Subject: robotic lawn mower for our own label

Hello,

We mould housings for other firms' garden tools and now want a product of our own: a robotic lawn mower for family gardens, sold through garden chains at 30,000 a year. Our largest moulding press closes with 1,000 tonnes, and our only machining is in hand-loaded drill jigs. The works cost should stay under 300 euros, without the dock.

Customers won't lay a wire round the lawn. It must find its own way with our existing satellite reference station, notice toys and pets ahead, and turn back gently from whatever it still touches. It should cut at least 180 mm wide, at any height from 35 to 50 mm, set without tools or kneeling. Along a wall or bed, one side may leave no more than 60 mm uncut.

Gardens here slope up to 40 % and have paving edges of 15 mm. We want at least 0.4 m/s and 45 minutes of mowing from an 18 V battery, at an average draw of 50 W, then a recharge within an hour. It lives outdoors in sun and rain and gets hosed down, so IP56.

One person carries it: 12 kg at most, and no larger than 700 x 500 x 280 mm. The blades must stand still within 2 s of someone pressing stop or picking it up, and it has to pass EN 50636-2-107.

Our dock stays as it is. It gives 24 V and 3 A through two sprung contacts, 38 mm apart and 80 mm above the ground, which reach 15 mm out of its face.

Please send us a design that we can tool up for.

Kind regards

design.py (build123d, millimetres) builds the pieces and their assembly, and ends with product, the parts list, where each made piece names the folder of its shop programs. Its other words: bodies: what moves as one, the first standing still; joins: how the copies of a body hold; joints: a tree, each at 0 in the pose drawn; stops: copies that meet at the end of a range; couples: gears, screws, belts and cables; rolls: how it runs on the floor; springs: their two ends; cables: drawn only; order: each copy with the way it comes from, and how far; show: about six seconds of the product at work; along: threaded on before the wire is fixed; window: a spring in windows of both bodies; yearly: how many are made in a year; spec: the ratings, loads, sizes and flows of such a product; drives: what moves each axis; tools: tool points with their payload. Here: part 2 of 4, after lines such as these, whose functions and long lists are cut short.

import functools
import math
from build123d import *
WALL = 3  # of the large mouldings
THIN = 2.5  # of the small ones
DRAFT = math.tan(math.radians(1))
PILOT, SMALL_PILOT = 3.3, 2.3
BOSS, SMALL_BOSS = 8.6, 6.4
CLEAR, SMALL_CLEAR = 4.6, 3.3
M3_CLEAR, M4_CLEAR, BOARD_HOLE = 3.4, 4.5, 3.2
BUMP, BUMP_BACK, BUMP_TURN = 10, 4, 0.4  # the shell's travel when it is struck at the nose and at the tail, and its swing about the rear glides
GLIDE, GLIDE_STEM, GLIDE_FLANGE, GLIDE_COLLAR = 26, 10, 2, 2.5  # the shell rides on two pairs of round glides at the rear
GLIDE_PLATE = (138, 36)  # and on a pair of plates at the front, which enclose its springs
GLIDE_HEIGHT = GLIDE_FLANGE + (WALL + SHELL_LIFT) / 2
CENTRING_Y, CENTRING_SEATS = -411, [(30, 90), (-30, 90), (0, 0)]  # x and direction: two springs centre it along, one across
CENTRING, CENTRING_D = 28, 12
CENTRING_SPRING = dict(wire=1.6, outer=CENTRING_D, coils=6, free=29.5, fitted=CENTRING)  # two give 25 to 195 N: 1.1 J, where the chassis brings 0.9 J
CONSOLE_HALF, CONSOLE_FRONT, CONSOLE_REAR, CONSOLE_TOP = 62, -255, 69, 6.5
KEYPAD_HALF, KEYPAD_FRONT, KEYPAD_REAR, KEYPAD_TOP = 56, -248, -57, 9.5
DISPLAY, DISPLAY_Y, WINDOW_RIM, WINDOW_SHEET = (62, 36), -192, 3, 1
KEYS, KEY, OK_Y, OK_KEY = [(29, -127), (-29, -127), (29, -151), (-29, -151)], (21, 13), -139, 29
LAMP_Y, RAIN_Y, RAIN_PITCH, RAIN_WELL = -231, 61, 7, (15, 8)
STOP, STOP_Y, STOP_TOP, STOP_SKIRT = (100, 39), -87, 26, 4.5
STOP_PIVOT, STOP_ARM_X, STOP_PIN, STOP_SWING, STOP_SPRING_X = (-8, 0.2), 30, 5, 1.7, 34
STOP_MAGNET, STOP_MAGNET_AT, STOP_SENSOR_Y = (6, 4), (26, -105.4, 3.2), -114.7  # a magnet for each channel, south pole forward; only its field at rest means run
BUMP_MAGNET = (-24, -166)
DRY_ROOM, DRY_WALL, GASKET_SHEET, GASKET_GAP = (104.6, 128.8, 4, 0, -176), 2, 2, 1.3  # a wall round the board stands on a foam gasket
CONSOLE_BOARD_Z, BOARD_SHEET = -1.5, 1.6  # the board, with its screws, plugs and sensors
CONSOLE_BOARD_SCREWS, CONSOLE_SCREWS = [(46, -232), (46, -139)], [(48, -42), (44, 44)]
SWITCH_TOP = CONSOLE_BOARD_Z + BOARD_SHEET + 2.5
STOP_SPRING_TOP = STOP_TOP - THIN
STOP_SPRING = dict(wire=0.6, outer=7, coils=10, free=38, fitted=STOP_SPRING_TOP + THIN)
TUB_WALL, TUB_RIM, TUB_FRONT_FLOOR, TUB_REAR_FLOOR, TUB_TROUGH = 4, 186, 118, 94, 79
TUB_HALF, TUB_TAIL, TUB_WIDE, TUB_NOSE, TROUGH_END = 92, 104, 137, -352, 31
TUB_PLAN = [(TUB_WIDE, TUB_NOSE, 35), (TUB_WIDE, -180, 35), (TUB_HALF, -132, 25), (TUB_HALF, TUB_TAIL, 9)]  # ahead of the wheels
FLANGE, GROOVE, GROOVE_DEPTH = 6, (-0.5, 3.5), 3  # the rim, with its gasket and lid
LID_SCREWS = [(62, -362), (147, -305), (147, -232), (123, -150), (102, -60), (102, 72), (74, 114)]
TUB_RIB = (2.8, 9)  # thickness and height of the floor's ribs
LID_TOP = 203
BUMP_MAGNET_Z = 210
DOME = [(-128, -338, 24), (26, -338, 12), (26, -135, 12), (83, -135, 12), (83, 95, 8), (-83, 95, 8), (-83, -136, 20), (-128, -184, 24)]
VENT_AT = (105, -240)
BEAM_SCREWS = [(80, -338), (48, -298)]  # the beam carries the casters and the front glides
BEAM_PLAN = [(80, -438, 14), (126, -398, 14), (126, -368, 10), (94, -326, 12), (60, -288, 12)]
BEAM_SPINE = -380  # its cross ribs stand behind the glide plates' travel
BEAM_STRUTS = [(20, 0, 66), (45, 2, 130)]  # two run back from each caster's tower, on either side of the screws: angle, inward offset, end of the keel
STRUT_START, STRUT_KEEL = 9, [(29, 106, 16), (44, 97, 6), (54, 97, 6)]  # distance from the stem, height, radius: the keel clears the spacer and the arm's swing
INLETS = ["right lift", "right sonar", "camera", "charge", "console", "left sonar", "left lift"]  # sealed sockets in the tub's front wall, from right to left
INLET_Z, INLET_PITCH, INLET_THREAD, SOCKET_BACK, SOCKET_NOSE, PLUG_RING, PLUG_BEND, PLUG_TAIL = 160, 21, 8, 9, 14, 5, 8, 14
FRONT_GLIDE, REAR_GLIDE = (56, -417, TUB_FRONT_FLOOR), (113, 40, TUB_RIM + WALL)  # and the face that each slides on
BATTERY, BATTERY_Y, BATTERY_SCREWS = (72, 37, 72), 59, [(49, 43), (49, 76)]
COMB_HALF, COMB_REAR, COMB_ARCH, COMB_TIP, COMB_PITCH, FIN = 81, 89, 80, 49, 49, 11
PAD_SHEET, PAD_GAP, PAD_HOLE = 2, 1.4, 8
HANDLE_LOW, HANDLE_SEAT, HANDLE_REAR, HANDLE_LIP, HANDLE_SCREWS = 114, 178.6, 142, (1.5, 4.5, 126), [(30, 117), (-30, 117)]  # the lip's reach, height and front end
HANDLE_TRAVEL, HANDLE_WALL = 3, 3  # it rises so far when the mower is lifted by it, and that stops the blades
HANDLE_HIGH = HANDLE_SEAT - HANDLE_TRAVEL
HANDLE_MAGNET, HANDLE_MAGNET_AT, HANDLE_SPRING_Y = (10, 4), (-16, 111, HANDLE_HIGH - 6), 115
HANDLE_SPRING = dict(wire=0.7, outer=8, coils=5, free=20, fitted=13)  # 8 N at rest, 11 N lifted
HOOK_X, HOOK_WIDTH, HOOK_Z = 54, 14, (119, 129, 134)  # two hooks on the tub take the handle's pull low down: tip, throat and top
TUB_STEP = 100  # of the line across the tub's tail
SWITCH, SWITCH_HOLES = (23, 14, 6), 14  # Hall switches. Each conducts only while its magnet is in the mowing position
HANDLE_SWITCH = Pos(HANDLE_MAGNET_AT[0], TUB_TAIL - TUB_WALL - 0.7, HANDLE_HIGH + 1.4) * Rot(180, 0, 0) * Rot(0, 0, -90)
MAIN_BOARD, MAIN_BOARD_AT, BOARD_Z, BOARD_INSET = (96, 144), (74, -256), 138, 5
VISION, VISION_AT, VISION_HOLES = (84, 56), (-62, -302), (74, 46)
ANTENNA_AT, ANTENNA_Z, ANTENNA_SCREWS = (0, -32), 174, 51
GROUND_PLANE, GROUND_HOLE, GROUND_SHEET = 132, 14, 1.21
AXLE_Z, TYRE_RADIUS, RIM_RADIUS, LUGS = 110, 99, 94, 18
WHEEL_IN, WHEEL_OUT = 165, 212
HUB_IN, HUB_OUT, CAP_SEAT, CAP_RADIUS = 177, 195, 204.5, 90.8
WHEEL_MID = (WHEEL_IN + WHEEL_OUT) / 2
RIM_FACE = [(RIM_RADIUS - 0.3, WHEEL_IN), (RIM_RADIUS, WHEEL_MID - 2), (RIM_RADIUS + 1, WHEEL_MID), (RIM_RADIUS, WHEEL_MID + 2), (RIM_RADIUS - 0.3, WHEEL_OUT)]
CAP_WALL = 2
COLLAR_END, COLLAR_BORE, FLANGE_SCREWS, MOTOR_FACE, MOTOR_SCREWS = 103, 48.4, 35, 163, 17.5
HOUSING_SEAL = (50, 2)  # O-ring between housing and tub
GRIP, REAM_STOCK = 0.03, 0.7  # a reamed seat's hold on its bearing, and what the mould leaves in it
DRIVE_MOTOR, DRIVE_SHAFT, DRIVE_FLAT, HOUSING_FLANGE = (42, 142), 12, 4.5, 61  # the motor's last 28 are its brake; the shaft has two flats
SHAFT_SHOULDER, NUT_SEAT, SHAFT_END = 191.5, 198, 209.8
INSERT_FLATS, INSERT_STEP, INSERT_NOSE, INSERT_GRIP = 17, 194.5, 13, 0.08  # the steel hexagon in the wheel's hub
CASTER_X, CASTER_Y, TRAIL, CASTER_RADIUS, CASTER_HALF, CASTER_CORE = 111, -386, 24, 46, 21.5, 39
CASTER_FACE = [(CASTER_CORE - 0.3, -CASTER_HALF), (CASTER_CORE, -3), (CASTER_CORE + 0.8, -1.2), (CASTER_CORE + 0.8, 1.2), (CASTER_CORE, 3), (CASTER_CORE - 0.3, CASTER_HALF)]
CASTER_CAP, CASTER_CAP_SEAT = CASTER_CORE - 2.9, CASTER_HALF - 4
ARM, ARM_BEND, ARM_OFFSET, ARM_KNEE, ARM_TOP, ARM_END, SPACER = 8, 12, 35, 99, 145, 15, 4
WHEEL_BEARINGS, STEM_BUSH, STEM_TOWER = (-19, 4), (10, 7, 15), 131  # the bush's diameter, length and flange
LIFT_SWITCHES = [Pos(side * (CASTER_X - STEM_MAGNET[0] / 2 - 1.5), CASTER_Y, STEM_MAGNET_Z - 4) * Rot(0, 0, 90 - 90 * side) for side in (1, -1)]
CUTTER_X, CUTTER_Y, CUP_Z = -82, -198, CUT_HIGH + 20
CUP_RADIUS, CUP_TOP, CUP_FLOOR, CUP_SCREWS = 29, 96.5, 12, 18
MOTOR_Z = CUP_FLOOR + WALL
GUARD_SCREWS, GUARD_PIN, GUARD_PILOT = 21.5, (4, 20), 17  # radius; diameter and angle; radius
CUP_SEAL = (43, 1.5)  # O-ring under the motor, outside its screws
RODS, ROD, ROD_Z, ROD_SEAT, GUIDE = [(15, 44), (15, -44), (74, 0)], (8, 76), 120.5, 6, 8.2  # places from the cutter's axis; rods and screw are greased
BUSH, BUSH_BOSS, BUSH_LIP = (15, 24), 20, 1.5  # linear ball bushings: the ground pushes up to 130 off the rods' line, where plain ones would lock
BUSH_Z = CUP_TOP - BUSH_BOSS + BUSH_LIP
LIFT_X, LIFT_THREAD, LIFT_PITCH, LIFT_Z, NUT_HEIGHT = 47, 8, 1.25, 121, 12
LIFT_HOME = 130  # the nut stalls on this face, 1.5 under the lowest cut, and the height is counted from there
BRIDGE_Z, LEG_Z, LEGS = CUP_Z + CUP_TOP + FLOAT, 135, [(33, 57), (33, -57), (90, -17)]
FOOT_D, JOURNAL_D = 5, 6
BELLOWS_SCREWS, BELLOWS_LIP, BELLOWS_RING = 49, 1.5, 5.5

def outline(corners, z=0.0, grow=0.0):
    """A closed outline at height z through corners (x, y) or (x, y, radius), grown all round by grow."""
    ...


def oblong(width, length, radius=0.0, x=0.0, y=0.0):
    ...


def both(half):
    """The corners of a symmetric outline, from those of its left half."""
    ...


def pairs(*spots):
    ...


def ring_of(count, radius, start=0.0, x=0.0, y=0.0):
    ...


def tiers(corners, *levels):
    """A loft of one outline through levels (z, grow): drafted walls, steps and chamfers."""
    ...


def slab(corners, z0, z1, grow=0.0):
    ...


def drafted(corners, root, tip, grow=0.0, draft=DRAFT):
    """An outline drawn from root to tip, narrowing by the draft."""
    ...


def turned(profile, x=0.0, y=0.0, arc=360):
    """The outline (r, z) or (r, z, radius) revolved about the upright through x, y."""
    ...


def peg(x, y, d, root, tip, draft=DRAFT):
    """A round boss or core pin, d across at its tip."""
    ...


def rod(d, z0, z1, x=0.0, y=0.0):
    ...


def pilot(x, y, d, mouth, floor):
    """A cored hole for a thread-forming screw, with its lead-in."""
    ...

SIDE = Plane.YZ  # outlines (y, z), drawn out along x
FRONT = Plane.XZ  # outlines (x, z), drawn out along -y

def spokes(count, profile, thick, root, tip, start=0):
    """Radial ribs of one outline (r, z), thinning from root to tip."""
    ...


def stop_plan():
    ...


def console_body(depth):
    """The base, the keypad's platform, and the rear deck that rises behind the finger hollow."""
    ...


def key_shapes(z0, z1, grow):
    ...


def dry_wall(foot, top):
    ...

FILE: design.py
@functools.cache
def make_console():
    board_top, (pivot_y, pivot_z) = CONSOLE_BOARD_Z + BOARD_SHEET, STOP_PIVOT
    bosses = [(x, y, board_top) for x, y in pairs(*CONSOLE_BOARD_SCREWS)] + [(x, y, -THIN) for x, y in pairs(*CONSOLE_SCREWS)]
    saddle = [(pivot_y - 5.6, KEYPAD_TOP - 2), (pivot_y - 5.2, -THIN), (pivot_y - 2.7, -THIN), (pivot_y - 2.6, pivot_z + 2.65, 2.5), (pivot_y + 2.6, pivot_z + 2.65, 2.5),
        (pivot_y + 2.7, -THIN), (pivot_y + 5.2, -THIN), (pivot_y + 5.6, KEYPAD_TOP - 2)]
    with BuildPart() as console:
        add(console_body(0))
        add(console_body(THIN), mode=Mode.SUBTRACT)
        add([peg(x, y, 6.2, CONSOLE_TOP - 1 if -60 < y < 0 else KEYPAD_TOP - 2, z) for x, y, z in bosses])
        add(dry_wall(GASKET_GAP - THIN, KEYPAD_TOP - 2) & (console_body(1) + console_body(THIN)))
        for x in (STOP_ARM_X + 6.5, -STOP_ARM_X - 6.5):  # saddles for the stop key's pivots
            add((SIDE * slab(saddle, x - 2, x + 2)) & drafted(oblong(2.4, 20, 0, x, pivot_y), KEYPAD_TOP, -THIN - 1))
        add([pilot(x, y, SMALL_PILOT, z, CONSOLE_TOP - 1.2 if -60 < y < 0 else KEYPAD_TOP - 2.4) for x, y, z in bosses], mode=Mode.SUBTRACT)
        # openings for the stop key, display, keys and lamp
        add([slab(stop_plan(), 6, 11, 0.8), slab(oblong(*DISPLAY, 1, 0, DISPLAY_Y), 6, 11), *key_shapes(6, 11, 0.3), rod(3.5, 6, 11, 0, LAMP_Y)], mode=Mode.SUBTRACT)
        add(slab(oblong(*DISPLAY, 1, 0, DISPLAY_Y), KEYPAD_TOP - WINDOW_SHEET, 11, WINDOW_RIM + 0.15), mode=Mode.SUBTRACT)
        # the seam round the keypad, and the rim of the rain sensor
        pad = both([(KEYPAD_HALF - 3, KEYPAD_FRONT + 3, 14), (KEYPAD_HALF - 3, STOP_Y - STOP[1] / 2 - 2.5, 1)])
        add(slab(pad, KEYPAD_TOP - 0.3, 11) - slab(pad, 9, 12, -0.6), mode=Mode.SUBTRACT)
        well = oblong(*RAIN_WELL, RAIN_WELL[1] / 2, 0, RAIN_Y)
        add(tiers(well, (KEYPAD_TOP - 2, 1.6), (KEYPAD_TOP + 0.3, 1.4)) - tiers(well, (KEYPAD_TOP - 2.1, 0.05), (KEYPAD_TOP + 1, 0.3)))
        add([rod(2.65, 0, 8, x, RAIN_Y) for x in (RAIN_PITCH / 2, -RAIN_PITCH / 2)], mode=Mode.SUBTRACT)
    return console.part


@functools.cache
def make_key_mat():
    sheet, board_top, pad = KEYPAD_TOP - THIN, CONSOLE_BOARD_Z + BOARD_SHEET, oblong(84, 43, 4, 0, OK_Y)
    with BuildPart() as mat:
        add([slab(pad, sheet - 1, sheet), slab(oblong(84, 10, 4, 0, LAMP_Y + 4), sheet - 1, sheet)]
            + [slab(oblong(4, 68, 0, x, DISPLAY_Y - 0.5), sheet - 1, sheet) for x in (39, -39)])
        add([slab(oblong(12, 12, 3, 0, LAMP_Y), sheet - 1, sheet), *key_shapes(sheet, KEYPAD_TOP + 0.6, 0), rod(4, sheet, KEYPAD_TOP, 0, LAMP_Y)])
        add([peg(x, y, 3.5, sheet - 0.5, SWITCH_TOP + 0.2, 0.1) for x, y in KEYS + [(0, OK_Y)]])
        add([peg(x, LAMP_Y + 3, 2, sheet - 0.5, board_top, 0.05) for x in (12, -12)])  # feet that keep the lamp's plug in its hole
        # a skirt and a bead round the keys, squeezed between board and console
        add(drafted(pad, sheet - 0.5, board_top - 0.6) - tiers(pad, (-1, -1.6), (sheet, -1.8)))
        add(tiers(pad, (sheet, -0.2), (sheet + 0.3, -0.5)) - tiers(pad, (sheet, -1.7), (sheet + 0.3, -1.4)))
    return mat.part


@functools.cache
def make_display_window():
    with BuildPart() as window:
        with BuildSketch():
            RectangleRounded(DISPLAY[0] + 2 * WINDOW_RIM, DISPLAY[1] + 2 * WINDOW_RIM, 1 + WINDOW_RIM)
        extrude(amount=WINDOW_SHEET)
    return window.part


@functools.cache
def make_display():
    with BuildPart() as display:
        with BuildSketch():
            RectangleRounded(DISPLAY[0] + 2 * WINDOW_RIM, DISPLAY[1] + 2 * WINDOW_RIM, 1)
        extrude(amount=5.6)
    return display.part


CONSOLE_BOARD = both([(50.5, -238, 4), (50.5, -112.3, 4)])


@functools.cache
def make_console_board():
    with BuildPart() as board:
        with BuildSketch():
            add(Face(outline(CONSOLE_BOARD)))
        extrude(amount=BOARD_SHEET, dir=(0, 0, 1))
        with Locations(*pairs(*CONSOLE_BOARD_SCREWS)):
            Hole(BOARD_HOLE / 2)
    return board.part


def stop_body(depth):
    return tiers(stop_plan(), (STOP_SKIRT - depth, -depth + 0.1), (STOP_TOP - 4 - depth * 0.4, -depth - 1.2), (STOP_TOP - 0.8 - depth * 0.9, -depth - 3),
        (STOP_TOP - depth, -depth - 4.6))


@functools.cache
def make_stop_key():
    (pivot_y, pivot_z), rear = STOP_PIVOT, STOP_Y + STOP[1] / 2
    arm = [(rear - 2, STOP_SKIRT + 2.5), (rear + 4, STOP_SKIRT + 2.5), (rear + 6.5, 3.4), (pivot_y, pivot_z + 2), (pivot_y, pivot_z - 2), (rear + 4.5, 0.4),
        (rear + 2, STOP_SKIRT), (rear - 2, STOP_SKIRT)]
    inside = tiers(stop_plan(), (-5, -1.2), (STOP_SKIRT, -1.1), (STOP_TOP - 5, -2.3), (STOP_TOP - 1.5, -4.6))
    with BuildPart() as key:
        add(stop_body(0))
        add(slab(stop_plan(), STOP_SKIRT, KEYPAD_TOP - THIN, 2))
        add(stop_body(THIN), mode=Mode.SUBTRACT)
        for side in (1, -1):
            add(SIDE * slab(arm, side * STOP_ARM_X - 4.5, side * STOP_ARM_X + 4.5))
            add(SIDE * rod(STOP_PIN, side * (STOP_ARM_X - 4.5), side * (STOP_ARM_X + 10), pivot_y, pivot_z))
            add(peg(side * STOP_SPRING_X, STOP_Y, 3, STOP_TOP - 1, STOP_SPRING_TOP - 6, 0.15))
            for across, along, x, y in ((8, 1.6, 45, STOP_Y - 11), (1.6, 8, 16, rear - 5)):  # blades that end the stroke on the cover
                tip = -THIN + (pivot_y - y + along / 2) * math.tan(math.radians(STOP_SWING))
                add(tiers(oblong(across, along, 0, side * x, y), (tip, 0), (STOP_TOP, 0.25)) & inside)
        for x, y, z in pairs(STOP_MAGNET_AT):  # a lug under the front edge for each magnet
            half, thick = STOP_MAGNET[0] / 2 + 0.05, STOP_MAGNET[1] / 2 + 0.05
            add([drafted(oblong(2 * half + 3, 2 * thick + 2.5, 0.5, x, y), STOP_SKIRT, z - 2.5), drafted(oblong(2 * half + 3, 2, 0, x, y + thick), STOP_TOP - 5, STOP_SKIRT, 0.28) & inside])
            add(FRONT * slab([(x - half - 0.05, -1), (x + half + 0.05, -1), (x + half, z + half, half - 0.1), (x - half, z + half, half - 0.1)], -y - thick, -y + thick),
                mode=Mode.SUBTRACT)
    return key.part


def coil(spring):
    with BuildPart() as tube:
        Cylinder(spring["outer"] / 2, spring["fitted"], align=(Align.CENTER, Align.CENTER, Align.MIN))
        Hole(spring["outer"] / 2 - spring["wire"])
    return tube.part


@functools.cache
def make_stop_spring():
    return coil(STOP_SPRING)


@functools.cache
def make_centring_spring():
    return coil(CENTRING_SPRING)


def glide_hub(x=0.0, y=0.0):
    """A stem that runs in the slot, and behind it a collar that is pressed on the shell's post."""
    grip = (BOSS - 0.03) / 2
    return turned([(CLEAR / 2, 0), (grip, 0), (grip, 0.5 - GLIDE_COLLAR), (grip + 0.5, -GLIDE_COLLAR), (grip + 1.8, -GLIDE_COLLAR), (grip + 1.9, 0), (grip + 1.9, GLIDE_FLANGE),
        (GLIDE_STEM / 2, GLIDE_FLANGE), (GLIDE_STEM / 2, GLIDE_HEIGHT - 0.5), (GLIDE_STEM / 2 - 0.5, GLIDE_HEIGHT), (CLEAR / 2, GLIDE_HEIGHT)], x, y)


@functools.cache
def make_glide():
    """Two of these meet in each rear slot, stem to stem."""
    with BuildPart() as glide:
        add([turned([(BOSS / 2, 0), (GLIDE / 2, 0), (GLIDE / 2 - 0.05, GLIDE_FLANGE - 0.5), (GLIDE / 2 - 0.6, GLIDE_FLANGE), (BOSS / 2, GLIDE_FLANGE)]), glide_hub()])
    return glide.part


def spring_troughs(wall):
    """The room that a glide plate leaves for each spring, grown by wall."""
    radius, length = CENTRING_D / 2 + 0.3 + wall, CENTRING + 2.5 * wall
    trough = (SIDE * rod(2 * radius, -length, length, 0, GLIDE_HEIGHT)) & drafted(oblong(length + 0.1, 4 * radius), GLIDE_FLANGE, -radius, 0, DRAFT * 0.6)
    return [Pos(x, 0, 0) * Rot(0, 0, turn) * trough for x, turn in CENTRING_SEATS]


@functools.cache
def make_glide_plate():
    """Two of these meet stem to stem through the beam, and shut the centring springs in its windows. y = 0 is the springs' row."""
    stems = pairs((FRONT_GLIDE[0], FRONT_GLIDE[1] - CENTRING_Y))
    with BuildPart() as plate:
        add(tiers(oblong(*GLIDE_PLATE, 6), (0, 0), (GLIDE_FLANGE - 0.5, -0.05), (GLIDE_FLANGE, -0.6)))
        add([hump & slab(oblong(*GLIDE_PLATE), -9, 1, -0.2) for hump in spring_troughs(GLIDE_FLANGE)])
        add(spring_troughs(0) + [rod(BOSS, -1, 3, x, y) for x, y in stems], mode=Mode.SUBTRACT)
        add([glide_hub(x, y) for x, y in stems])
    return plate.part


def on_axle(side):
    """The frame of a drive: z outward along the axle, y up."""
    return Location(Plane((0, 0, AXLE_Z), x_dir=(0, side, 0), z_dir=(side, 0, 0)))


def at_cutter(spots):
    return [(CUTTER_X + x, CUTTER_Y + y) for x, y in spots]


def corner_holes(size, at, inset=0.0, middle=False):
    return [(at[0] + i * (size[0] / 2 - inset), at[1] + j * (size[1] / 2 - inset)) for i in (1, -1) for j in ((1, 0, -1) if middle else (1, -1))]


MAIN_BOARD_SCREWS = corner_holes(MAIN_BOARD, MAIN_BOARD_AT, BOARD_INSET, True)
VISION_SCREWS = corner_holes(VISION_HOLES, VISION_AT)
RING_SCREWS = ring_of(6, BELLOWS_SCREWS, 30)


def cored(bearing):
    """The radius of a bearing's seat as the mould leaves it."""
    return (bearing - REAM_STOCK) / 2


def bearing_seat(bearing, mouth, floor, x=0.0, y=0.0, grip=GRIP):
    """What drill and reamer take out of it; the drill's point relieves the shoulder, so that only the outer ring bears."""
    way, seat, drill = math.copysign(1, floor - mouth), (bearing - grip) / 2, (bearing - 0.5) / 2
    return turned([(0, mouth - way), (seat, mouth - way), (seat, floor), (drill, floor), (0, floor + way * drill * math.tan(math.radians(31)))], x, y)


def battery_pocket(depth):
    return tiers(oblong(BATTERY[0], BATTERY[1], 5, 0, BATTERY_Y), (TUB_REAR_FLOOR - 8, depth + 1.4), (TUB_REAR_FLOOR + BATTERY[2] + depth, depth + 0.4))


@functools.cache
def tub_body(depth):
    """The tub as one solid, depth inside its outer face: high over the cutter, a trough for the motors, two skids, and the battery's pocket."""
    floor = [(TUB_NOSE - 20, TUB_FRONT_FLOOR), (-88, TUB_FRONT_FLOOR, 8), (-62, TUB_TROUGH, 8), (TROUGH_END, TUB_TROUGH, 3.5), (TROUGH_END + 0.5, TUB_REAR_FLOOR, 0),
        (TUB_TAIL + 20, TUB_REAR_FLOOR), (TUB_TAIL + 20, 220), (TUB_NOSE - 20, 220)]
    skid = [(-56, TUB_TROUGH + 8), (-34, COMB_TIP - 1, 14), (19, COMB_TIP - 1, 5), (25, TUB_TROUGH + 8)]
    with BuildPart() as body:
        add(tiers(both(TUB_PLAN), (70, -depth - (TUB_RIM - 70) * DRAFT), (TUB_RIM + depth, -depth + depth * DRAFT)))
        add(SIDE * slab(floor, -160, 160, -depth), mode=Mode.INTERSECT)
        for x in (COMB_PITCH * 1.5, -COMB_PITCH * 1.5):
            add((SIDE * slab(skid, x - 10, x + 10, -depth)) & drafted(oblong(FIN + 4.5 - 2 * depth, 200, 0, x, 0), TUB_TROUGH + 9, COMB_TIP - 2, 0, 0.05))
        add(battery_pocket(depth), mode=Mode.SUBTRACT)
    return body.part


def rim_ears():
    """A tab round each lid screw."""
    return [oblong(15, 15, 7.5, x - math.copysign(2.5, x) * (abs(y) < 340 and y < 100), y - math.copysign(2.5, y) * (abs(y) > 340 or y > 100)) for x, y in pairs(*LID_SCREWS)]


def tail_y(z):
    """The outer face of the tub's rear wall."""
    return TUB_TAIL - (TUB_RIM - z) * DRAFT


def hook(x):
    """It points down, and holds the handle's front wall against the tub."""
    (tip, throat, top), inner = HOOK_Z, tail_y(HOOK_Z[1]) + HANDLE_WALL + 0.6
    section = [(TUB_TAIL - 3, throat), (inner, throat), (inner + 0.1, tip + 1), (inner + 0.8, tip), (inner + 3.6, tip), (inner + 3.9, throat), (inner + 3.9, top - 0.2, 2),
        (TUB_TAIL - 3, top)]
    below = drafted(oblong(HOOK_WIDTH, 40, 0, x, TUB_TAIL), throat, tip - 1)
    above = slab([(x + side * (HOOK_WIDTH / 2 + grow), TUB_TAIL + y) for side, grow, y in ((-1, 0.2, -3), (1, 0.2, -3), (1, 0, 8), (-1, 0, 8))], throat, top)
    return (SIDE * slab(section, x - HOOK_WIDTH, x + HOOK_WIDTH)) & (below + above)


@functools.cache
def make_tub():
    plan, floor = both(TUB_PLAN), TUB_FRONT_FLOOR + TUB_WALL
    groove_floor = TUB_RIM - GROOVE_DEPTH
    flange_low, (rib, rib_height) = groove_floor - WALL, TUB_RIB
    posts = [(x, y, 9, PILOT, LEG_Z) for x, y in at_cutter(LEGS)]  # screwed into from inside: place, boss, pilot, top
    posts += [(x, y, SMALL_BOSS, SMALL_PILOT, BOARD_Z) for x, y in MAIN_BOARD_SCREWS + VISION_SCREWS]
    blind = [(x, y, 9, PILOT, TUB_FRONT_FLOOR, 14.5) for x, y in pairs(*BEAM_SCREWS)]  # screwed into from below: place, boss, pilot, mouth, depth
    blind += [(x, y, SMALL_BOSS, SMALL_PILOT, TUB_FRONT_FLOOR, 9) for x, y in at_cutter(RING_SCREWS)]
    blind += [(x, y, 9, PILOT, TUB_REAR_FLOOR, 13) for x, y in pairs(*BATTERY_SCREWS)]
    ribs = [oblong(rib, 80, 0, x, -310) for x in (-112, -62, 0, 62, 102)] + [oblong(rib, 158, 0, x, -191) for x in (20, 62)]
    ribs += [oblong(2 * TUB_WIDE, rib, 0, 0, -270), oblong(TUB_WIDE - 20, rib, 0, TUB_WIDE / 2 + 10, -210), oblong(2 * TUB_HALF, rib, 0, 0, -112)]
    with BuildPart() as tub:
        add(tub_body(0))
        # rim, with the lid's bosses and the handle's shelf
        add(tiers(plan, (flange_low, FLANGE - 0.1), (TUB_RIM, FLANGE)))
        add([drafted(tab, groove_floor, flange_low) for tab in rim_ears()])
        add(drafted(oblong(80, 24, 7, 0, TUB_TAIL + 8.5), groove_floor, HANDLE_SEAT))
        add([hook(side * HOOK_X) for side in (1, -1)])
        add(SIDE * slab([(tail_y(z) + off, z) for off, z in ((-0.6, 90), (3, 90), (3, TUB_STEP), (-0.6, TUB_STEP))], -TUB_HALF, TUB_HALF), mode=Mode.SUBTRACT)
        add([peg(x, y, BOSS, TUB_RIM, TUB_RIM - 16) for x, y in pairs(*LID_SCREWS)])
        # the motors' collars
        for side in (1, -1):
            add(on_axle(side) * peg(0, 0, COLLAR_BORE + 8, TUB_HALF - 4, COLLAR_END))
            add([on_axle(side) * peg(x, y, BOSS, TUB_HALF - 4, COLLAR_END) for x, y in ring_of(4, FLANGE_SCREWS, 45)])
        # hollow, and the gasket's groove
        add(tub_body(TUB_WALL), mode=Mode.SUBTRACT)
        add(slab(plan, groove_floor, TUB_RIM + 1, GROOVE[1]) - slab(plan, groove_floor - 1, TUB_RIM + 2, GROOVE[0]), mode=Mode.SUBTRACT)
        # bosses, seats of the rods and the lift screw, the collar round the cutter, and ribs
        add([peg(x, y, d, floor - 1, top) for x, y, d, _, top in posts])
        add([peg(x, y, d, z + 2, z + deep + 2) for x, y, d, _, z, deep in blind])
        add([peg(x, y, 13, floor - 1, ROD_Z + ROD_SEAT) for x, y in at_cutter(RODS)])
        add([peg(CUTTER_X + LIFT_X, CUTTER_Y, 13, floor - 1, LIFT_HOME), peg(CUTTER_X, CUTTER_Y, 2 * CUP_RADIUS + 11, floor - 1, floor + 4)])
        add([drafted(corners, floor - 1, floor + rib_height) & tub_body(1) for corners in ribs])
        # holes
        holes = [pilot(x, y, d, top, floor - 0.5) for x, y, _, d, top in posts]
        holes += [pilot(x, y, d, z, z + deep) for x, y, _, d, z, deep in blind]
        holes += [pilot(x, y, PILOT, TUB_RIM, TUB_RIM - 14) for x, y in pairs(*LID_SCREWS)]
        holes += [peg(x, y, BOSS + 0.6, TUB_RIM, HANDLE_SEAT - 1) for x, y in HANDLE_SCREWS] + inlet_holes(TUB_WALL + 1)
        holes += [pilot(x, y, ROD[0] + 0.1, ROD_Z + ROD_SEAT, ROD_Z) for x, y in at_cutter(RODS)]
        holes += [pilot(CUTTER_X + LIFT_X, CUTTER_Y, FOOT_D + 0.25, LIFT_Z + 6, LIFT_Z), peg(CUTTER_X, CUTTER_Y, 2 * CUP_RADIUS + 6, floor + 5, TUB_FRONT_FLOOR - 1)]
        holes += [peg(CUTTER_X + LIFT_X, CUTTER_Y, LIFT_THREAD + 1, LIFT_HOME + 1, LIFT_Z + 6)]
        holes += [slab(oblong(18, 12, 4, 0, BATTERY_Y), TUB_REAR_FLOOR + BATTERY[2] - 1, TUB_RIM)]  # for the battery's plug
        for side in (1, -1):
            holes += [on_axle(side) * peg(0, 0, COLLAR_BORE - 0.4, COLLAR_END + 1, TUB_HALF - 6)]
            holes += [on_axle(side) * pilot(x, y, PILOT, COLLAR_END, COLLAR_END - 13) for x, y in ring_of(4, FLANGE_SCREWS, 45)]
        add(holes, mode=Mode.SUBTRACT)
    return tub.part


@functools.cache
def make_lid_gasket():
    with BuildPart() as gasket:
        with BuildSketch():
            add(Face(outline(both(TUB_PLAN), 0, GROOVE[1] - 0.7)))
            add(Face(outline(both(TUB_PLAN), 0, GROOVE[0] + 0.7)), mode=Mode.SUBTRACT)
        extrude(amount=GROOVE_DEPTH + 0.7, dir=(0, 0, 1))
    return gasket.part


def dome(depth):
    return tiers(DOME, (TUB_RIM + 1 - depth, -depth), (LID_TOP - 3 - depth * 0.4, -depth - 1), (LID_TOP - depth, -depth - 4 + depth * 0.6))


def glide_slot(x, y, across, spare):
    return slab(oblong(GLIDE_STEM + 2 * across, GLIDE_STEM + BUMP + BUMP_BACK + 2 * spare, GLIDE_STEM / 2, x, y + (BUMP - BUMP_BACK) / 2), 100, 200)

@functools.cache
def make_lid():
    plan, top, (glide_x, glide_y, _) = both(TUB_PLAN), TUB_RIM + WALL, REAR_GLIDE
    antenna_screws, antenna_seat = ring_of(4, ANTENNA_SCREWS, 45, *ANTENNA_AT), ANTENNA_Z + BOARD_SHEET
    with BuildPart() as lid:
        # plate with its tabs, the wings for the rear glides, and the dome
        add(tiers(plan, (TUB_RIM, FLANGE), (TUB_RIM + 1.2, FLANGE), (top, FLANGE - 2.4)))
        add([slab(tab, TUB_RIM, top) for tab in (*rim_ears(), oblong(2 * glide_x + 28, GLIDE + BUMP + BUMP_BACK + 8, 12, 0, glide_y + (BUMP - BUMP_BACK) / 2))])
        add(dome(0))
        add(dome(WALL), mode=Mode.SUBTRACT)
        # the lip that locates it, and keeps it flat on the gasket between the screws
        add(drafted(plan, TUB_RIM + 1, TUB_RIM - 8, -TUB_WALL - 0.4) - tiers(plan, (TUB_RIM - 9, -TUB_WALL - 2.4), (TUB_RIM + 2, -TUB_WALL - 2.6)))
        # posts for the antenna, the handle's switch and the magnet
        add([peg(x, y, SMALL_BOSS, LID_TOP - 1, antenna_seat, DRAFT * 0.6) for x, y in antenna_screws])
        add(peg(*BUMP_MAGNET, 6.6, LID_TOP - 1, BUMP_MAGNET_Z))
        add([peg(x, y, SMALL_BOSS, LID_TOP - WALL + 0.5, z, DRAFT * 0.6) for x, y, z in switch_screws(HANDLE_SWITCH)])
        # holes
        with Locations(*pairs(*LID_SCREWS)):
            Hole(CLEAR / 2)
        with Locations(VENT_AT):
            Hole(3)
        add([pilot(x, y, SMALL_PILOT, antenna_seat, LID_TOP - WALL - 2) for x, y in antenna_screws], mode=Mode.SUBTRACT)
        add(pilot(*BUMP_MAGNET, SMALL_PILOT, BUMP_MAGNET_Z, LID_TOP - 0.4), mode=Mode.SUBTRACT)
        add([pilot(x, y, SMALL_PILOT, z, z + 12) for x, y, z in switch_screws(HANDLE_SWITCH)], mode=Mode.SUBTRACT)
        add([glide_slot(x, glide_y, 0.25, 1) for x in (glide_x, -glide_x)], mode=Mode.SUBTRACT)
    return lid.part


def beam_strut(side, angle, offset, end):
    """A gusset on the beam as far as the tub's wall, and under it a keel that runs out into the rim."""
    root, reach, ribs = TUB_FRONT_FLOOR - WALL + 1, (TUB_NOSE - 2 - CASTER_Y) / math.cos(math.radians(angle)), TUB_FRONT_FLOOR - WALL - 7
    gusset = [(6.5, root), (reach, root), (reach, root + 3), (16, STEM_TOWER - 1), (6.5, STEM_TOWER - 1)]
    keel = [(STRUT_START, root), (STRUT_START, STRUT_KEEL[0][1]), *STRUT_KEEL, (end, ribs), (end + 15, ribs), (end + 15, root)]
    at = Pos(side * CASTER_X, CASTER_Y, 0) * Rot(0, 0, side * angle) * Pos(-side * offset, 0, 0)
    return [at * ((SIDE * slab(section, -WALL, WALL)) & drafted(oblong(WALL, 3 * end), root, tip, 0, DRAFT * 0.6)) & slab(both(BEAM_PLAN), 90, 140, -1)
        for section, tip in ((gusset, STEM_TOWER), (keel, STRUT_KEEL[-1][1] - 1))]


@functools.cache
def make_front_beam(reamed=True):
    low, (glide_x, glide_y, _), seat = TUB_FRONT_FLOOR - WALL, FRONT_GLIDE, cored(STEM_BUSH[0])
    across, shift = (REAR_GLIDE[1] - glide_y) * math.sin(math.radians(BUMP_TURN)), (BUMP - BUMP_BACK) / 2
    posts = [post for at in LIFT_SWITCHES for post in switch_screws(at)]
    with BuildPart() as beam:
        add(drafted(both(BEAM_PLAN), TUB_FRONT_FLOOR, low - 7))
        add(tiers(both(BEAM_PLAN), (low - 8, -THIN), (low, -THIN - 0.3)), mode=Mode.SUBTRACT)
        ribs = [oblong(2.2, 92, 0, x, BEAM_SPINE + 45) for x in (28, -28)] + [oblong(196, 2.2, 0, 0, -352), oblong(2 * CASTER_X - 18, 2.2, 0, 0, BEAM_SPINE)]
        add([drafted(rib, low + 1, low - 7) for rib in ribs] + [drafted(oblong(2 * CASTER_X - 8, 2.6, 0, 0, BEAM_SPINE), TUB_FRONT_FLOOR - 1, STEM_TOWER - 1)])
        # the casters' towers with their struts, and posts for the lift switches
        add([peg(x, y, SMALL_BOSS, low + 1, z) for x, y, z in posts])
        for x in (CASTER_X, -CASTER_X):
            add(peg(x, CASTER_Y, STEM_BUSH[2] + 1.6, low + 1, STEM_TOWER))
            add([half for strut in BEAM_STRUTS for half in beam_strut(math.copysign(1, x), *strut)])
            add(turned([(0, low - 1), (seat + 0.8, low - 1), (seat + 0.8, low), (seat - 0.1, low + 0.9), (seat - 0.1, TUB_FRONT_FLOOR), (seat + 0.05, STEM_TOWER - 0.8),
                (seat + 0.8, STEM_TOWER), (0, STEM_TOWER)], x, CASTER_Y), mode=Mode.SUBTRACT)
            if reamed:
                add(rod(STEM_BUSH[0] - GRIP, low - 1, STEM_TOWER + 1, x, CASTER_Y), mode=Mode.SUBTRACT)
        # holes, slots for the glides, and windows in which the springs can follow the shell sideways
        add([rod(CLEAR, low - 1, low + 4, x, y) for x, y in pairs(*BEAM_SCREWS)] + [pilot(x, y, SMALL_PILOT, z, TUB_FRONT_FLOOR) for x, y, z in posts]
            + [glide_slot(x, glide_y, across + 0.05, 0.05) for x in (glide_x, -glide_x)], mode=Mode.SUBTRACT)
        add([slab(oblong(CENTRING_D + 0.6 + 2 * across, CENTRING, 0.5, x, CENTRING_Y) if turn else oblong(CENTRING, CENTRING_D + 0.6 + BUMP + BUMP_BACK, 0.5, x, CENTRING_Y + shift),
            low - 1, low + 4) for x, turn in CENTRING_SEATS], mode=Mode.SUBTRACT)
    return beam.part


def switch_screws(at):
    return [tuple((at * Pos(-SWITCH[1] * 0.75, side * SWITCH_HOLES / 2, 0)).position) for side in (1, -1)]


@functools.cache
def make_hall_switch():
    """It senses at its edge x = 0, and lies on z = 0; its lead leaves between the screws."""
    long, wide, high = SWITCH
    with BuildPart() as switch:
        add([slab(oblong(wide, long, 1.5, -wide / 2), 0, high / 2), slab(oblong(wide / 2, long, 1.5, -wide / 4), 0, high), slab(oblong(wide, 6, 1, -wide / 2), 0, high)])
        with Locations(*[spot[:2] for spot in switch_screws(Location())]):
            Hole(BOARD_HOLE / 2)
    return switch.part


@functools.cache
def make_stem_bush():
    """Its flange lies under z = 0."""
    d, length, flange = STEM_BUSH
    with BuildPart() as bush:
        add(turned([(ARM / 2 + 0.04, -1), (flange / 2, -1), (flange / 2, 0), (d / 2, 0), (d / 2, length - 1.5), (d / 2 - 0.3, length - 1), (ARM / 2 + 0.04, length - 1)]))
    return bush.part


def inlet_frames():
    """The sockets in the tub's front wall; z points out from its inner face."""
    y = TUB_NOSE + TUB_WALL + (TUB_RIM - INLET_Z) * DRAFT
    return [Pos((k - (len(INLETS) - 1) / 2) * INLET_PITCH, y, INLET_Z) * Rot(90 + math.degrees(math.atan(DRAFT)), 0, 0) for k in range(len(INLETS))]


def inlet_holes(reach):
    return [FRONT * rod(INLET_THREAD + 0.3, -at.position.Y - 0.5, -at.position.Y + reach, at.position.X, INLET_Z) for at in inlet_frames()]


@functools.cache
def make_socket():
    """M8 panel socket (IEC 61076-2-104), with its own seal under the flange."""
    with BuildPart() as socket:
        add(turned([(0, -SOCKET_BACK), (4.5, -SOCKET_BACK, 1), (4.5, -2.5), (6.5, -2.5), (6.5, 0), (INLET_THREAD / 2, 0), (INLET_THREAD / 2, SOCKET_NOSE), (0, SOCKET_NOSE)]))
    return socket.part


@functools.cache
def make_plug():
    """Angled M8 plug; z = 0 meets the socket's nose, and its lead leaves toward -y."""
    with BuildPart() as plug:
        add(turned([(INLET_THREAD / 2, -PLUG_RING), (5, -PLUG_RING), (5, 2), (4.2, 2), (4.2, PLUG_BEND + 4.2, 3), (0, PLUG_BEND + 4.2), (0, 0), (INLET_THREAD / 2, 0)]))
        add(FRONT * peg(0, PLUG_BEND, 6.4, 0, PLUG_TAIL, 0.05))
    return plug.part


@functools.cache
def make_socket_nut():
    with BuildPart() as nut:
        add(hexagon(13, 0, 4))
        Hole(INLET_THREAD / 2)
    return nut.part


def comb_body(depth):
    """The battery cover with its four fins."""
    top, teeth = TUB_REAR_FLOOR - PAD_GAP, []
    for x in (COMB_PITCH * 1.5, COMB_PITCH * 0.5):
        teeth += [(x + FIN / 2 + 1.4, COMB_ARCH, 3), (x + FIN / 2 - 0.5, COMB_TIP, 3), (x - FIN / 2 + 0.5, COMB_TIP, 3), (x - FIN / 2 - 1.4, COMB_ARCH, 3)]
    side = [(TROUGH_END + 1, top + 9), (TROUGH_END + 2, COMB_ARCH - 2, 5), (57, COMB_TIP - 1, 16), (COMB_REAR - 4, COMB_TIP - 1, 5), (COMB_REAR + 0.6, top + 9)]
    with BuildPart() as body:
        add(FRONT * slab(both([(COMB_HALF + 0.6, top + 9, 0), *teeth[1:]]), -100, -20, -depth))
        add(SIDE * slab(side, -100, 100, -depth), mode=Mode.INTERSECT)
        add(slab(oblong(200, 200), 40, top + depth), mode=Mode.INTERSECT)
    return body.part


@functools.cache
def make_battery_cover():
    with BuildPart() as cover:
        add(comb_body(0))
        add(comb_body(THIN), mode=Mode.SUBTRACT)
        add([peg(x, y, 13.2, COMB_ARCH + 1, TUB_REAR_FLOOR - PAD_GAP) for x, y in pairs(*BATTERY_SCREWS)]
            + [peg(x, y, 7.4, TUB_REAR_FLOOR - 2, TUB_REAR_FLOOR) for x, y in pairs(*BATTERY_SCREWS)])
        add([drafted(oblong(2, 44, 0, x, BATTERY_Y), COMB_ARCH + 1, TUB_REAR_FLOOR - PAD_GAP) for x in (9, -9)])
        add([peg(x, y, 8.8, COMB_ARCH - 1, TUB_REAR_FLOOR - 4) for x, y in pairs(*BATTERY_SCREWS)]
            + [rod(CLEAR, COMB_ARCH, 99, x, y) for x, y in pairs(*BATTERY_SCREWS)], mode=Mode.SUBTRACT)
    return cover.part


BATTERY_PAD = oblong(2 * COMB_HALF, COMB_REAR - TROUGH_END - 1.5, 2, 0, (COMB_REAR + TROUGH_END + 1.5) / 2)


@functools.cache
def make_battery_pad():
    with BuildPart() as pad:
        with BuildSketch():
            add(Face(outline(BATTERY_PAD)))
        extrude(amount=PAD_SHEET)
        with Locations(*pairs(*BATTERY_SCREWS)):
            Hole(PAD_HOLE / 2)
    return pad.part


def handle_plan(z):
    share = (z - HANDLE_LOW) / (HANDLE_HIGH - HANDLE_LOW)
    return both([(74 - 10 * share, tail_y(z) + 0.3, 3.5), (62 - 8 * share, HANDLE_REAR - 5 * share, 12)])


def handle_body(depth):
    return Solid.make_loft([outline(handle_plan(z), z, -depth) for z in (HANDLE_LOW - depth, HANDLE_HIGH - depth)], ruled=True)


def hook_windows(reach):
    """The handle passes over the hooks 8 under its place, and is then pushed up."""
    low, high = HOOK_Z[1] - HANDLE_TRAVEL - 0.5, HOOK_Z[2] + 9
    return [FRONT * slab(oblong(HOOK_WIDTH + 1.2, high - low, 1, side * HOOK_X, (low + high) / 2), -tail_y(high) - HANDLE_WALL - 0.8, -TUB_TAIL + reach) for side in (1, -1)]


@functools.cache
def make_handle():
    """The box under the tail, open below for the fingers. It slides on two posts in the tub's shelf and behind two hooks; lifted, its top bears on the shelf."""
    (reach, high, front), post_top, well = HANDLE_LIP, TUB_RIM - GROOVE_DEPTH, HANDLE_SEAT - HANDLE_SPRING["fitted"]
    (magnet_x, magnet_y, magnet_z), roof = HANDLE_MAGNET_AT, HANDLE_HIGH - 1
    with BuildPart() as handle:
        add(handle_body(0))
        add(drafted(handle_plan(HANDLE_HIGH - high), HANDLE_HIGH - high, HANDLE_HIGH, reach) & drafted(oblong(200, 60, 0, 0, front + 30), HANDLE_HIGH - high, HANDLE_HIGH))
        add(handle_body(HANDLE_WALL), mode=Mode.SUBTRACT)
        for x, y in HANDLE_SCREWS:
            add([peg(x, y, BOSS, roof, post_top), peg(x, y, BOSS, roof, post_top - 17)])
        add([peg(0, HANDLE_SPRING_Y, HANDLE_SPRING["outer"] + 4.6, roof, well - 2), peg(magnet_x, magnet_y, HANDLE_MAGNET[0] + 4, roof, magnet_z - 2) & handle_body(1)])
        add([pilot(x, y, PILOT, post_top, post_top - 15) for x, y in HANDLE_SCREWS] + hook_windows(5), mode=Mode.SUBTRACT)
        add([pilot(0, HANDLE_SPRING_Y, HANDLE_SPRING["outer"] + 0.6, HANDLE_HIGH, well), rod(HANDLE_MAGNET[0] - 0.1, magnet_z, HANDLE_HIGH, magnet_x, magnet_y),
            peg(magnet_x, magnet_y, HANDLE_MAGNET[0] - 0.12, HANDLE_HIGH + 1, magnet_z + 3, 0.15)], mode=Mode.SUBTRACT)
    return handle.part


@functools.cache
def make_handle_spring():
    return coil(HANDLE_SPRING)


@functools.cache
def make_battery():
    with BuildPart() as battery:
        with BuildSketch():
            RectangleRounded(*BATTERY[:2], 5)
        extrude(amount=BATTERY[2])
        chamfer(battery.edges().filter_by(Axis.Z, reverse=True), 1)
        with BuildSketch(Plane.XY.offset(BATTERY[2])):  # its plug
            RectangleRounded(15, 9, 2)
        extrude(amount=5)
    return battery.part


@functools.cache
def make_main_board():
    with BuildPart() as board:
        with BuildSketch():
            RectangleRounded(*MAIN_BOARD, 3)
        extrude(amount=BOARD_SHEET)
        with Locations(*corner_holes(MAIN_BOARD, (0, 0), BOARD_INSET, True)):
            Hole(BOARD_HOLE / 2)
    return board.part


@functools.cache
def make_vision_computer():
    with BuildPart() as module:
        with BuildSketch():
            RectangleRounded(*VISION, 3)
        extrude(amount=BOARD_SHEET)
        with GridLocations(*VISION_HOLES, 2, 2):
            Hole(BOARD_HOLE / 2)
        with BuildSketch():  # heat spreader and sockets
            RectangleRounded(60, VISION[1] - 6, 2)
            with Locations((36, 9), (36, -9)):
                RectangleRounded(8, 14, 1)
        extrude(amount=8)
        with BuildSketch():  # fins
            with GridLocations(0, 6, 1, 8):
                Rectangle(58, 2)
        extrude(amount=20)
    return module.part


@functools.cache
def make_ground_plane():
    with BuildPart() as plane:
        with BuildSketch():
            Circle(GROUND_PLANE / 2)
        extrude(amount=GROUND_SHEET)
        Hole(GROUND_HOLE / 2)
        with PolarLocations(ANTENNA_SCREWS, 4, 45):
            Hole(SMALL_CLEAR / 2)
    return plane.part


@functools.cache
def make_vent():
    with BuildPart() as vent:
        add(turned([(0, -WALL - 2.5), (2.5, -WALL - 2.5), (3.35, -WALL - 0.5), (3.35, -WALL), (3, -WALL), (3, 0), (6, 0), (6, 3.5, 1), (0, 3.5)]))
    return vent.part


@functools.cache
def make_antenna():
    with BuildPart() as antenna:
        add(turned([(0, 0), (ANTENNA_SCREWS + 5, 0), (ANTENNA_SCREWS + 5, BOARD_SHEET), (45, BOARD_SHEET), (45, 14, 2), (34, 14), (34, 24.4, 2), (0, 24.4)]))
        with PolarLocations(ANTENNA_SCREWS, 4, 45):
            Hole(BOARD_HOLE / 2)
    return antenna.part


def flatted(d, flat, z0, z1, twice=False):
    """A shaft or bore with one flat or two, so far from its axis."""
    return rod(d, z0, z1) & slab(oblong(d + 2, 2 * flat) if twice else oblong(d + 2, d, 0, 0, flat - d / 2), z0 - 1, z1 + 1)


@functools.cache
def make_drive_motor():
    d, length = DRIVE_MOTOR
    with BuildPart() as motor:
        add(turned([(0, -length), (d / 2 - 1, -length, 2), (d / 2 - 1, 10 - length), (d / 2, 10 - length), (d / 2, 28 - length), (d / 2 - 1, 28 - length),
            (d / 2 - 1, 29 - length), (d / 2, 29 - length), (d / 2, -55), (d / 2 - 1.5, -55), (d / 2 - 1.5, -51), (d / 2, -51),
            (d / 2, -0.7), (d / 2 - 0.7, 0), (8.9, 0), (8.9, 2), (DRIVE_SHAFT / 2 + 0.03, 2), (DRIVE_SHAFT / 2 + 0.03, -20), (0, -20)]))
        with PolarLocations(MOTOR_SCREWS, 4):
            Hole(1.5, 7)
    return motor.part


@functools.cache
def make_drive_shaft():
    flats = HUB_IN - 1 - MOTOR_FACE
    with BuildPart() as shaft:
        add(rod(DRIVE_SHAFT, -19.9, flats))
        add(flatted(DRIVE_SHAFT, DRIVE_FLAT, flats, SHAFT_SHOULDER - MOTOR_FACE, twice=True))
        add(rod(8, 0, SHAFT_END - MOTOR_FACE))
    return shaft.part


@functools.cache
def make_motor_housing(reamed=True):
    bore, face, pilot_d, seat = DRIVE_MOTOR[0] / 2 + 0.2, MOTOR_FACE, COLLAR_BORE / 2 - 0.3, cored(21)
    with BuildPart() as housing:
        add(drafted(oblong(HOUSING_FLANGE, HOUSING_FLANGE, 6), COLLAR_END, COLLAR_END + 4))
        add(turned([(0, COLLAR_END - 5), (pilot_d - 0.5, COLLAR_END - 5), (pilot_d, COLLAR_END - 4), (pilot_d + 0.05, COLLAR_END + 1), (bore + 4, COLLAR_END + 1),
            (bore + 3, face + 3, 2), (13.7, face + 3, 0.6), (13.5, face + 12), (0, face + 12)]))
        add(turned([(0, COLLAR_END - 6), (bore + 0.7, COLLAR_END - 6), (bore, face), (9, face), (9, face + 3), (seat, face + 3), (seat, face + 11), (11, face + 12),
            (0, face + 12)]), mode=Mode.SUBTRACT)
        if reamed:
            add(bearing_seat(21, face + 12, face + 3), mode=Mode.SUBTRACT)
        add(o_ring_groove(*HOUSING_SEAL, COLLAR_END, 1), mode=Mode.SUBTRACT)
        add([rod(CLEAR, COLLAR_END - 1, COLLAR_END + 5, x, y) for x, y in ring_of(4, FLANGE_SCREWS, 45)]
            + [rod(M3_CLEAR, face - 1, face + 4, x, y) for x, y in ring_of(4, MOTOR_SCREWS)], mode=Mode.SUBTRACT)
    return housing.part


def barb_windows(grow=0.0):
    """A window under each of the barbs that hold the cap; they also drain the wheel."""
    inner, low, top = CAP_RADIUS + 0.15, WHEEL_IN - 1, CAP_SEAT + THIN + 0.1
    window = turned([(inner - 4.4 - grow, low), (inner + 0.55 + grow, low), (inner + 0.1 + grow, top), (inner - 3.4 - grow, top)], arc=9 + grow)
    return [Rot(0, 0, 60 * k - (9 + grow) / 2) * window for k in range(6)]


def hexagon(flats, z0, z1):
    return slab(ring_of(6, flats / math.sqrt(3)), z0, z1)


def hub_bore(low=HUB_IN - 1, high=NUT_SEAT + 1):
    return [flatted(DRIVE_SHAFT + 0.15, DRIVE_FLAT + 0.06, low, SHAFT_SHOULDER, twice=True), rod(8.4, HUB_IN, high)]


@functools.cache
def make_hub_insert():
    """Takes the torque from the shaft's flats, and the nut's clamp against its shoulder. The washer overlaps its nose and keeps the wheel on."""
    with BuildPart() as insert:
        add([hexagon(INSERT_FLATS, HUB_IN, INSERT_STEP), rod(INSERT_NOSE, INSERT_STEP - 1, NUT_SEAT)])
        add(hub_bore(), mode=Mode.SUBTRACT)
    return insert.part


@functools.cache
def make_wheel():
    inner, web, bead = CAP_RADIUS + 0.15, HUB_IN + 1, CAP_SEAT + THIN + 0.1
    section = [(0, HUB_IN), (12.6, HUB_IN), (12.9, HUB_OUT - TUB_WALL), (43, HUB_OUT - TUB_WALL, 3), (49, web, 5), (inner - 0.35, web), (inner, WHEEL_IN), *RIM_FACE,
               (inner + 0.1, WHEEL_OUT), (inner - 0.35, web + TUB_WALL), (52.6, web + TUB_WALL, 2), (46, HUB_OUT, 5), (11.2, HUB_OUT, 1), (11, NUT_SEAT), (0, NUT_SEAT)]
    barb = Rot(0, 0, -4) * turned([(inner - 0.65, bead), (inner + 1, bead), (inner + 1, bead + 4), (inner - 0.65, bead + 0.5)], arc=8)
    with BuildPart() as wheel:
        add(turned(section))
        add(spokes(12, [(47, HUB_OUT - 3), (52, web + 1), (inner + 1, web + 1), (inner + 1, CAP_SEAT), (inner - 3.5, CAP_SEAT), (inner - 5, HUB_OUT + 3), (47, HUB_OUT + 3)],
            2.8, web, CAP_SEAT + 1, 15))
        add(spokes(6, [(11.5, HUB_IN + 3), (15, HUB_IN + 3), (45, HUB_OUT - 6), (45, HUB_OUT - 2), (11.5, HUB_OUT - 2)], 2.2, HUB_OUT, HUB_IN))
        add([Rot(0, 0, 60 * k) * barb for k in range(6)])
        add([*barb_windows(), hexagon(INSERT_FLATS - INSERT_GRIP, HUB_IN - 1, INSERT_STEP), rod(INSERT_NOSE - INSERT_GRIP, HUB_IN, NUT_SEAT + 1)], mode=Mode.SUBTRACT)
        add(tiers(ring_of(6, INSERT_FLATS / math.sqrt(3)), (HUB_IN - 0.1, 0.6), (HUB_IN + 1.1, -0.1)), mode=Mode.SUBTRACT)  # lead-in
    return wheel.part


@functools.cache
def make_tyre():
    half, tip = WHEEL_OUT - WHEEL_MID, AXLE_Z - 0.02
    with BuildPart() as tyre:
        add(turned([*RIM_FACE[::-1], (TYRE_RADIUS - 0.4, WHEEL_IN), (TYRE_RADIUS, WHEEL_MID), (TYRE_RADIUS - 0.4, WHEEL_OUT)]))
        for way, start in ((1, 0), (-1, 180 / LUGS)):
            rows = [(WHEEL_MID, tip, 0.2), (WHEEL_MID + way * (half - 3), tip - 0.4, 0), (WHEEL_MID + way * half, tip - 3, -0.05)]
            lug = Solid.make_loft([outline([(TYRE_RADIUS - 2, -4 - w), (reach, -1.7 - w), (reach, 1.7 + w), (TYRE_RADIUS - 2, 4 + w)], z) for z, reach, w in rows], ruled=True)
            add([Rot(0, 0, start + k * 360 / LUGS) * lug for k in range(LUGS)])
    return tyre.part


def cap_body(depth):
    """The wheel cap's relief: a six-lobed plateau with six pockets that deepen inward, round a raised hub."""
    base, plateau = CAP_SEAT + THIN - depth, WHEEL_OUT - 1 - depth
    lobes = [(r * math.cos(a := math.radians(60 * k + turn)), r * math.sin(a), fillet) for k in range(6)
        for r, turn, fillet in ((84, -18, 4), (88.5, 0, 70), (84, 18, 4), (76, 25, 3), (76, 35, 3))]
    pocket = [(35.5, -14.5, 4), (65, -29, 6), (78.5, -20, 6), (84.5, 0, 50), (78.5, 20, 6), (65, 29, 6), (35.5, 14.5, 4), (39, 0, 30)]
    floor = Pos(40, 0, CAP_SEAT + 0.5 - depth) * Rot(0, -6, 0) * Pos(-40, 0, 0) * outline(pocket, 0, depth * 0.7 - 2.8)
    hollow = Solid.make_loft([floor, outline(pocket, WHEEL_OUT - 0.5, depth * 0.7 + 0.2)], ruled=True)
    with BuildPart() as body:
        add(rod(2 * CAP_RADIUS + depth, CAP_SEAT - 6 - depth, base))
        add(tiers(lobes, (base - 0.5, 0.3 - depth * 0.7), (plateau, -1.6 - depth * 0.7)))
        add([Rot(0, 0, 60 * k) * hollow for k in range(6)], mode=Mode.SUBTRACT)
        add(turned([(0, plateau - 1), (35 - depth * 0.5, plateau - 1), (30 - depth * 0.5, WHEEL_OUT + 1 - depth, 3), (0, WHEEL_OUT + 1 - depth)]))
    return body.part


@functools.cache
def make_wheel_cap():
    rim, top = CAP_RADIUS - 0.7, WHEEL_OUT - 0.5
    with BuildPart() as cap:
        add(cap_body(0))
        add(cap_body(CAP_WALL) & peg(0, 0, 2 * CAP_RADIUS - 6, CAP_SEAT - 9, WHEEL_OUT + 2), mode=Mode.SUBTRACT)
        add(turned([(rim - 3, CAP_SEAT - 7), (rim + 2, CAP_SEAT - 7), (rim + 2, CAP_SEAT), (rim - 3, CAP_SEAT)]), mode=Mode.SUBTRACT)
        add(turned([(rim - 2, CAP_SEAT + 1), (rim, CAP_SEAT + 1), (rim - 0.1, top, 0.6), (rim - 1.7, top, 0.6)]))
    return cap.part


def arm_path():
    """The caster arm's corners, from the axle's end to the top of the stem."""
    return [Vector(ARM_END, TRAIL, CASTER_RADIUS), Vector(-ARM_OFFSET, TRAIL, CASTER_RADIUS), Vector(-ARM_OFFSET, 0, ARM_KNEE), Vector(0, 0, ARM_KNEE), Vector(0, 0, ARM_TOP)]


@functools.cache
def make_caster_arm():
    corners = arm_path()
    with BuildPart() as arm:
        with BuildLine() as path:
            FilletPolyline(*corners, radius=ARM_BEND)
        with BuildSketch(Plane(corners[0], z_dir=(-1, 0, 0))):
            Circle(ARM / 2)
        sweep(path=path.line)
        chamfer([f.edge() for f in arm.faces().filter_by(GeomType.PLANE)], 0.5)
    return arm.part


@functools.cache
def make_caster_wheel(reamed=True):
    (near, far), inner, wall, bead = WHEEL_BEARINGS, CASTER_CAP + 0.15, THIN - CASTER_HALF, CASTER_CAP_SEAT + 1.6
    seat = cored(22)
    section = [(11.6, -CASTER_HALF), *CASTER_FACE, (inner + 0.2, CASTER_HALF), (inner - 0.5, bead + 0.7), (inner - 0.5, bead + 0.3), (inner, bead), (inner - 0.6, wall), (14, wall),
        (13.6, far + 7), (11.3, far + 7), (seat + 0.07, far + 4), (seat, far), (9.8, far), (9.5, near + 7), (seat - 0.05, near + 7), (seat + 0.09, near - 1)]
    with BuildPart() as wheel:
        add(turned(section))
        add(spokes(6, [(13, wall - 1), (inner + 1, wall - 1), (inner + 1, CASTER_CAP_SEAT), (inner - 4, CASTER_CAP_SEAT), (13, far + 4)], 2.2, wall - 2, CASTER_CAP_SEAT + 1))
        add([Rot(0, 0, 30 + 120 * k) * slab(oblong(3, 10, 1, 24, 0), -CASTER_HALF - 1, wall + 1) for k in range(3)], mode=Mode.SUBTRACT)  # drains
        if reamed:
            add([bearing_seat(22, -CASTER_HALF, near + 7), bearing_seat(22, far + 7, far)], mode=Mode.SUBTRACT)
    return wheel.part


@functools.cache
def make_caster_tyre():
    crown = [(CASTER_RADIUS - 3.6, -CASTER_HALF, 1.2), (CASTER_RADIUS + 2.2, 0, 33), (CASTER_RADIUS - 3.6, CASTER_HALF, 1.2)]
    rise = crown[1][2] * (1 / math.cos(math.atan2(crown[1][0] - crown[0][0], CASTER_HALF)) - 1)
    crown = [(r + CASTER_RADIUS + rise - crown[1][0], z, fillet) for r, z, fillet in crown]
    with BuildPart() as tyre:
        add(turned([*CASTER_FACE[::-1], *crown]))
        groove = FRONT * slab([(r - 0.5, z * 0.72, fillet * (not z)) for r, z, fillet in [(crown[0][0] + 1.6, *crown[0][1:]), crown[1], (crown[2][0] + 1.6, *crown[2][1:])]]
            + [(55, 16), (55, -16)], -0.6, 0.6)
        add([Rot(0, 0, 15 + 30 * k) * groove for k in range(12)], mode=Mode.SUBTRACT)
    return tyre.part


@functools.cache
def make_caster_cap():
    with BuildPart() as cap:
        add(turned([(0, CASTER_HALF), (CASTER_CAP - 0.9, CASTER_HALF, 0.6), (CASTER_CAP - 0.8, CASTER_CAP_SEAT + 1.5), (CASTER_CAP, CASTER_CAP_SEAT + 1.5),
            (CASTER_CAP, CASTER_CAP_SEAT), (CASTER_CAP - 2.9, CASTER_CAP_SEAT), (CASTER_CAP - 3, CASTER_HALF - 2), (0, CASTER_HALF - 2)]))
    return cap.part


def guide_hole(x, y, low, high, drilled, d=GUIDE):
    """Cored with a taper, and drilled to size."""
    return rod(d, low - 1, high + 1, x, y) if drilled else peg(x, y, d - 2, low - 1, high + 1)


@functools.cache
def make_motor_cup(reamed=True):
    """Carries the cutting motor; z = 0 is its underside. Two bushings ride on the rods, and the tongue rests on the lift nut."""
    deck, inside, (rod_x, rod_y), seat = CUP_TOP - WALL, CUP_RADIUS - WALL, RODS[0], cored(BUSH[0])
    pin, bosses = ring_of(1, GUARD_SCREWS, GUARD_PIN[1])[0], ring_of(4, GUARD_SCREWS)
    with BuildPart() as cup:
        add(peg(0, 0, 2 * CUP_RADIUS, CUP_TOP, 0, DRAFT * 0.6))
        add(slab([(-8, -29), (rod_x + 1, -rod_y - 6, 6), (LIFT_X + 14, 0, 10), (rod_x + 1, rod_y + 6, 6), (-8, 29)], deck, CUP_TOP))
        for x, y in RODS[:2]:
            add(peg(x, y, BUSH[0] + 5, CUP_TOP, CUP_TOP - BUSH_BOSS))
            for turn in (-7, 7):
                add(Rot(0, 0, math.degrees(math.atan2(y, x)) + turn) * drafted(oblong(12, 2.2, 0, CUP_RADIUS + 5, 0), deck + 1, CUP_TOP - BUSH_BOSS + 1))
        # the motor's room, and under its floor the bosses for the guard
        add([turned([(0, MOTOR_Z), (inside, MOTOR_Z, 0.6), (inside + 1, CUP_TOP + 1), (0, CUP_TOP + 1)]), peg(0, 0, 2 * inside - 0.4, -1, CUP_FLOOR)], mode=Mode.SUBTRACT)
        add([peg(x, y, BOSS, CUP_FLOOR + 1, 0) for x, y in bosses] + [peg(*pin, GUARD_PIN[0] + 3.2, CUP_FLOOR + 1, 0)])
        add([Rot(0, 0, 90 * k) * drafted(oblong(3, 4, 0, inside - 0.5, 0), CUP_FLOOR + 1, 0) for k in range(4)])
        # holes
        add([pilot(x, y, PILOT, 0, CUP_FLOOR - 1) for x, y in bosses] + [pilot(*pin, GUARD_PIN[0] + 0.3, 0, CUP_FLOOR - 1), o_ring_groove(*CUP_SEAL, MOTOR_Z, -1)], mode=Mode.SUBTRACT)
        add([rod(M4_CLEAR, CUP_FLOOR - 1, MOTOR_Z + 1, x, y) for x, y in ring_of(4, CUP_SCREWS, 45)]
            + [rod(22.2, CUP_FLOOR - 1, MOTOR_Z + 1), rod(LIFT_THREAD + 1.5, deck - 1, CUP_TOP + 1, LIFT_X, 0)], mode=Mode.SUBTRACT)
        for x, y in RODS[:2]:
            add(turned([(0, BUSH_Z - 3), (6.2, BUSH_Z - 3), (6.2, BUSH_Z), (seat - 0.15, BUSH_Z), (seat + 0.05, CUP_TOP - 1), (seat + 0.8, CUP_TOP), (0, CUP_TOP)], x, y),
                mode=Mode.SUBTRACT)
            if reamed:
                add(bearing_seat(BUSH[0], CUP_TOP, BUSH_Z, x, y), mode=Mode.SUBTRACT)
    return cup.part


@functools.cache
def make_lift_nut(drilled=True):
    reach = RODS[2][0] - LIFT_X
    with BuildPart() as nut:
        add([peg(0, 0, 14, NUT_HEIGHT, 0), peg(reach, 0, 13, NUT_HEIGHT, 0), slab(oblong(reach, 12, 0, reach / 2, 0), NUT_HEIGHT - WALL, NUT_HEIGHT),
            drafted(oblong(reach, 2.4, 0, reach / 2, 0), NUT_HEIGHT - 1, 1)])
        add([guide_hole(0, 0, 0, NUT_HEIGHT, drilled, LIFT_THREAD), guide_hole(reach, 0, 0, NUT_HEIGHT, drilled)], mode=Mode.SUBTRACT)
    return nut.part


def blank(d, pitch):
    """The radius that a thread is rolled from, and that is left beside it."""
    return (d - 0.65 * pitch) / 2
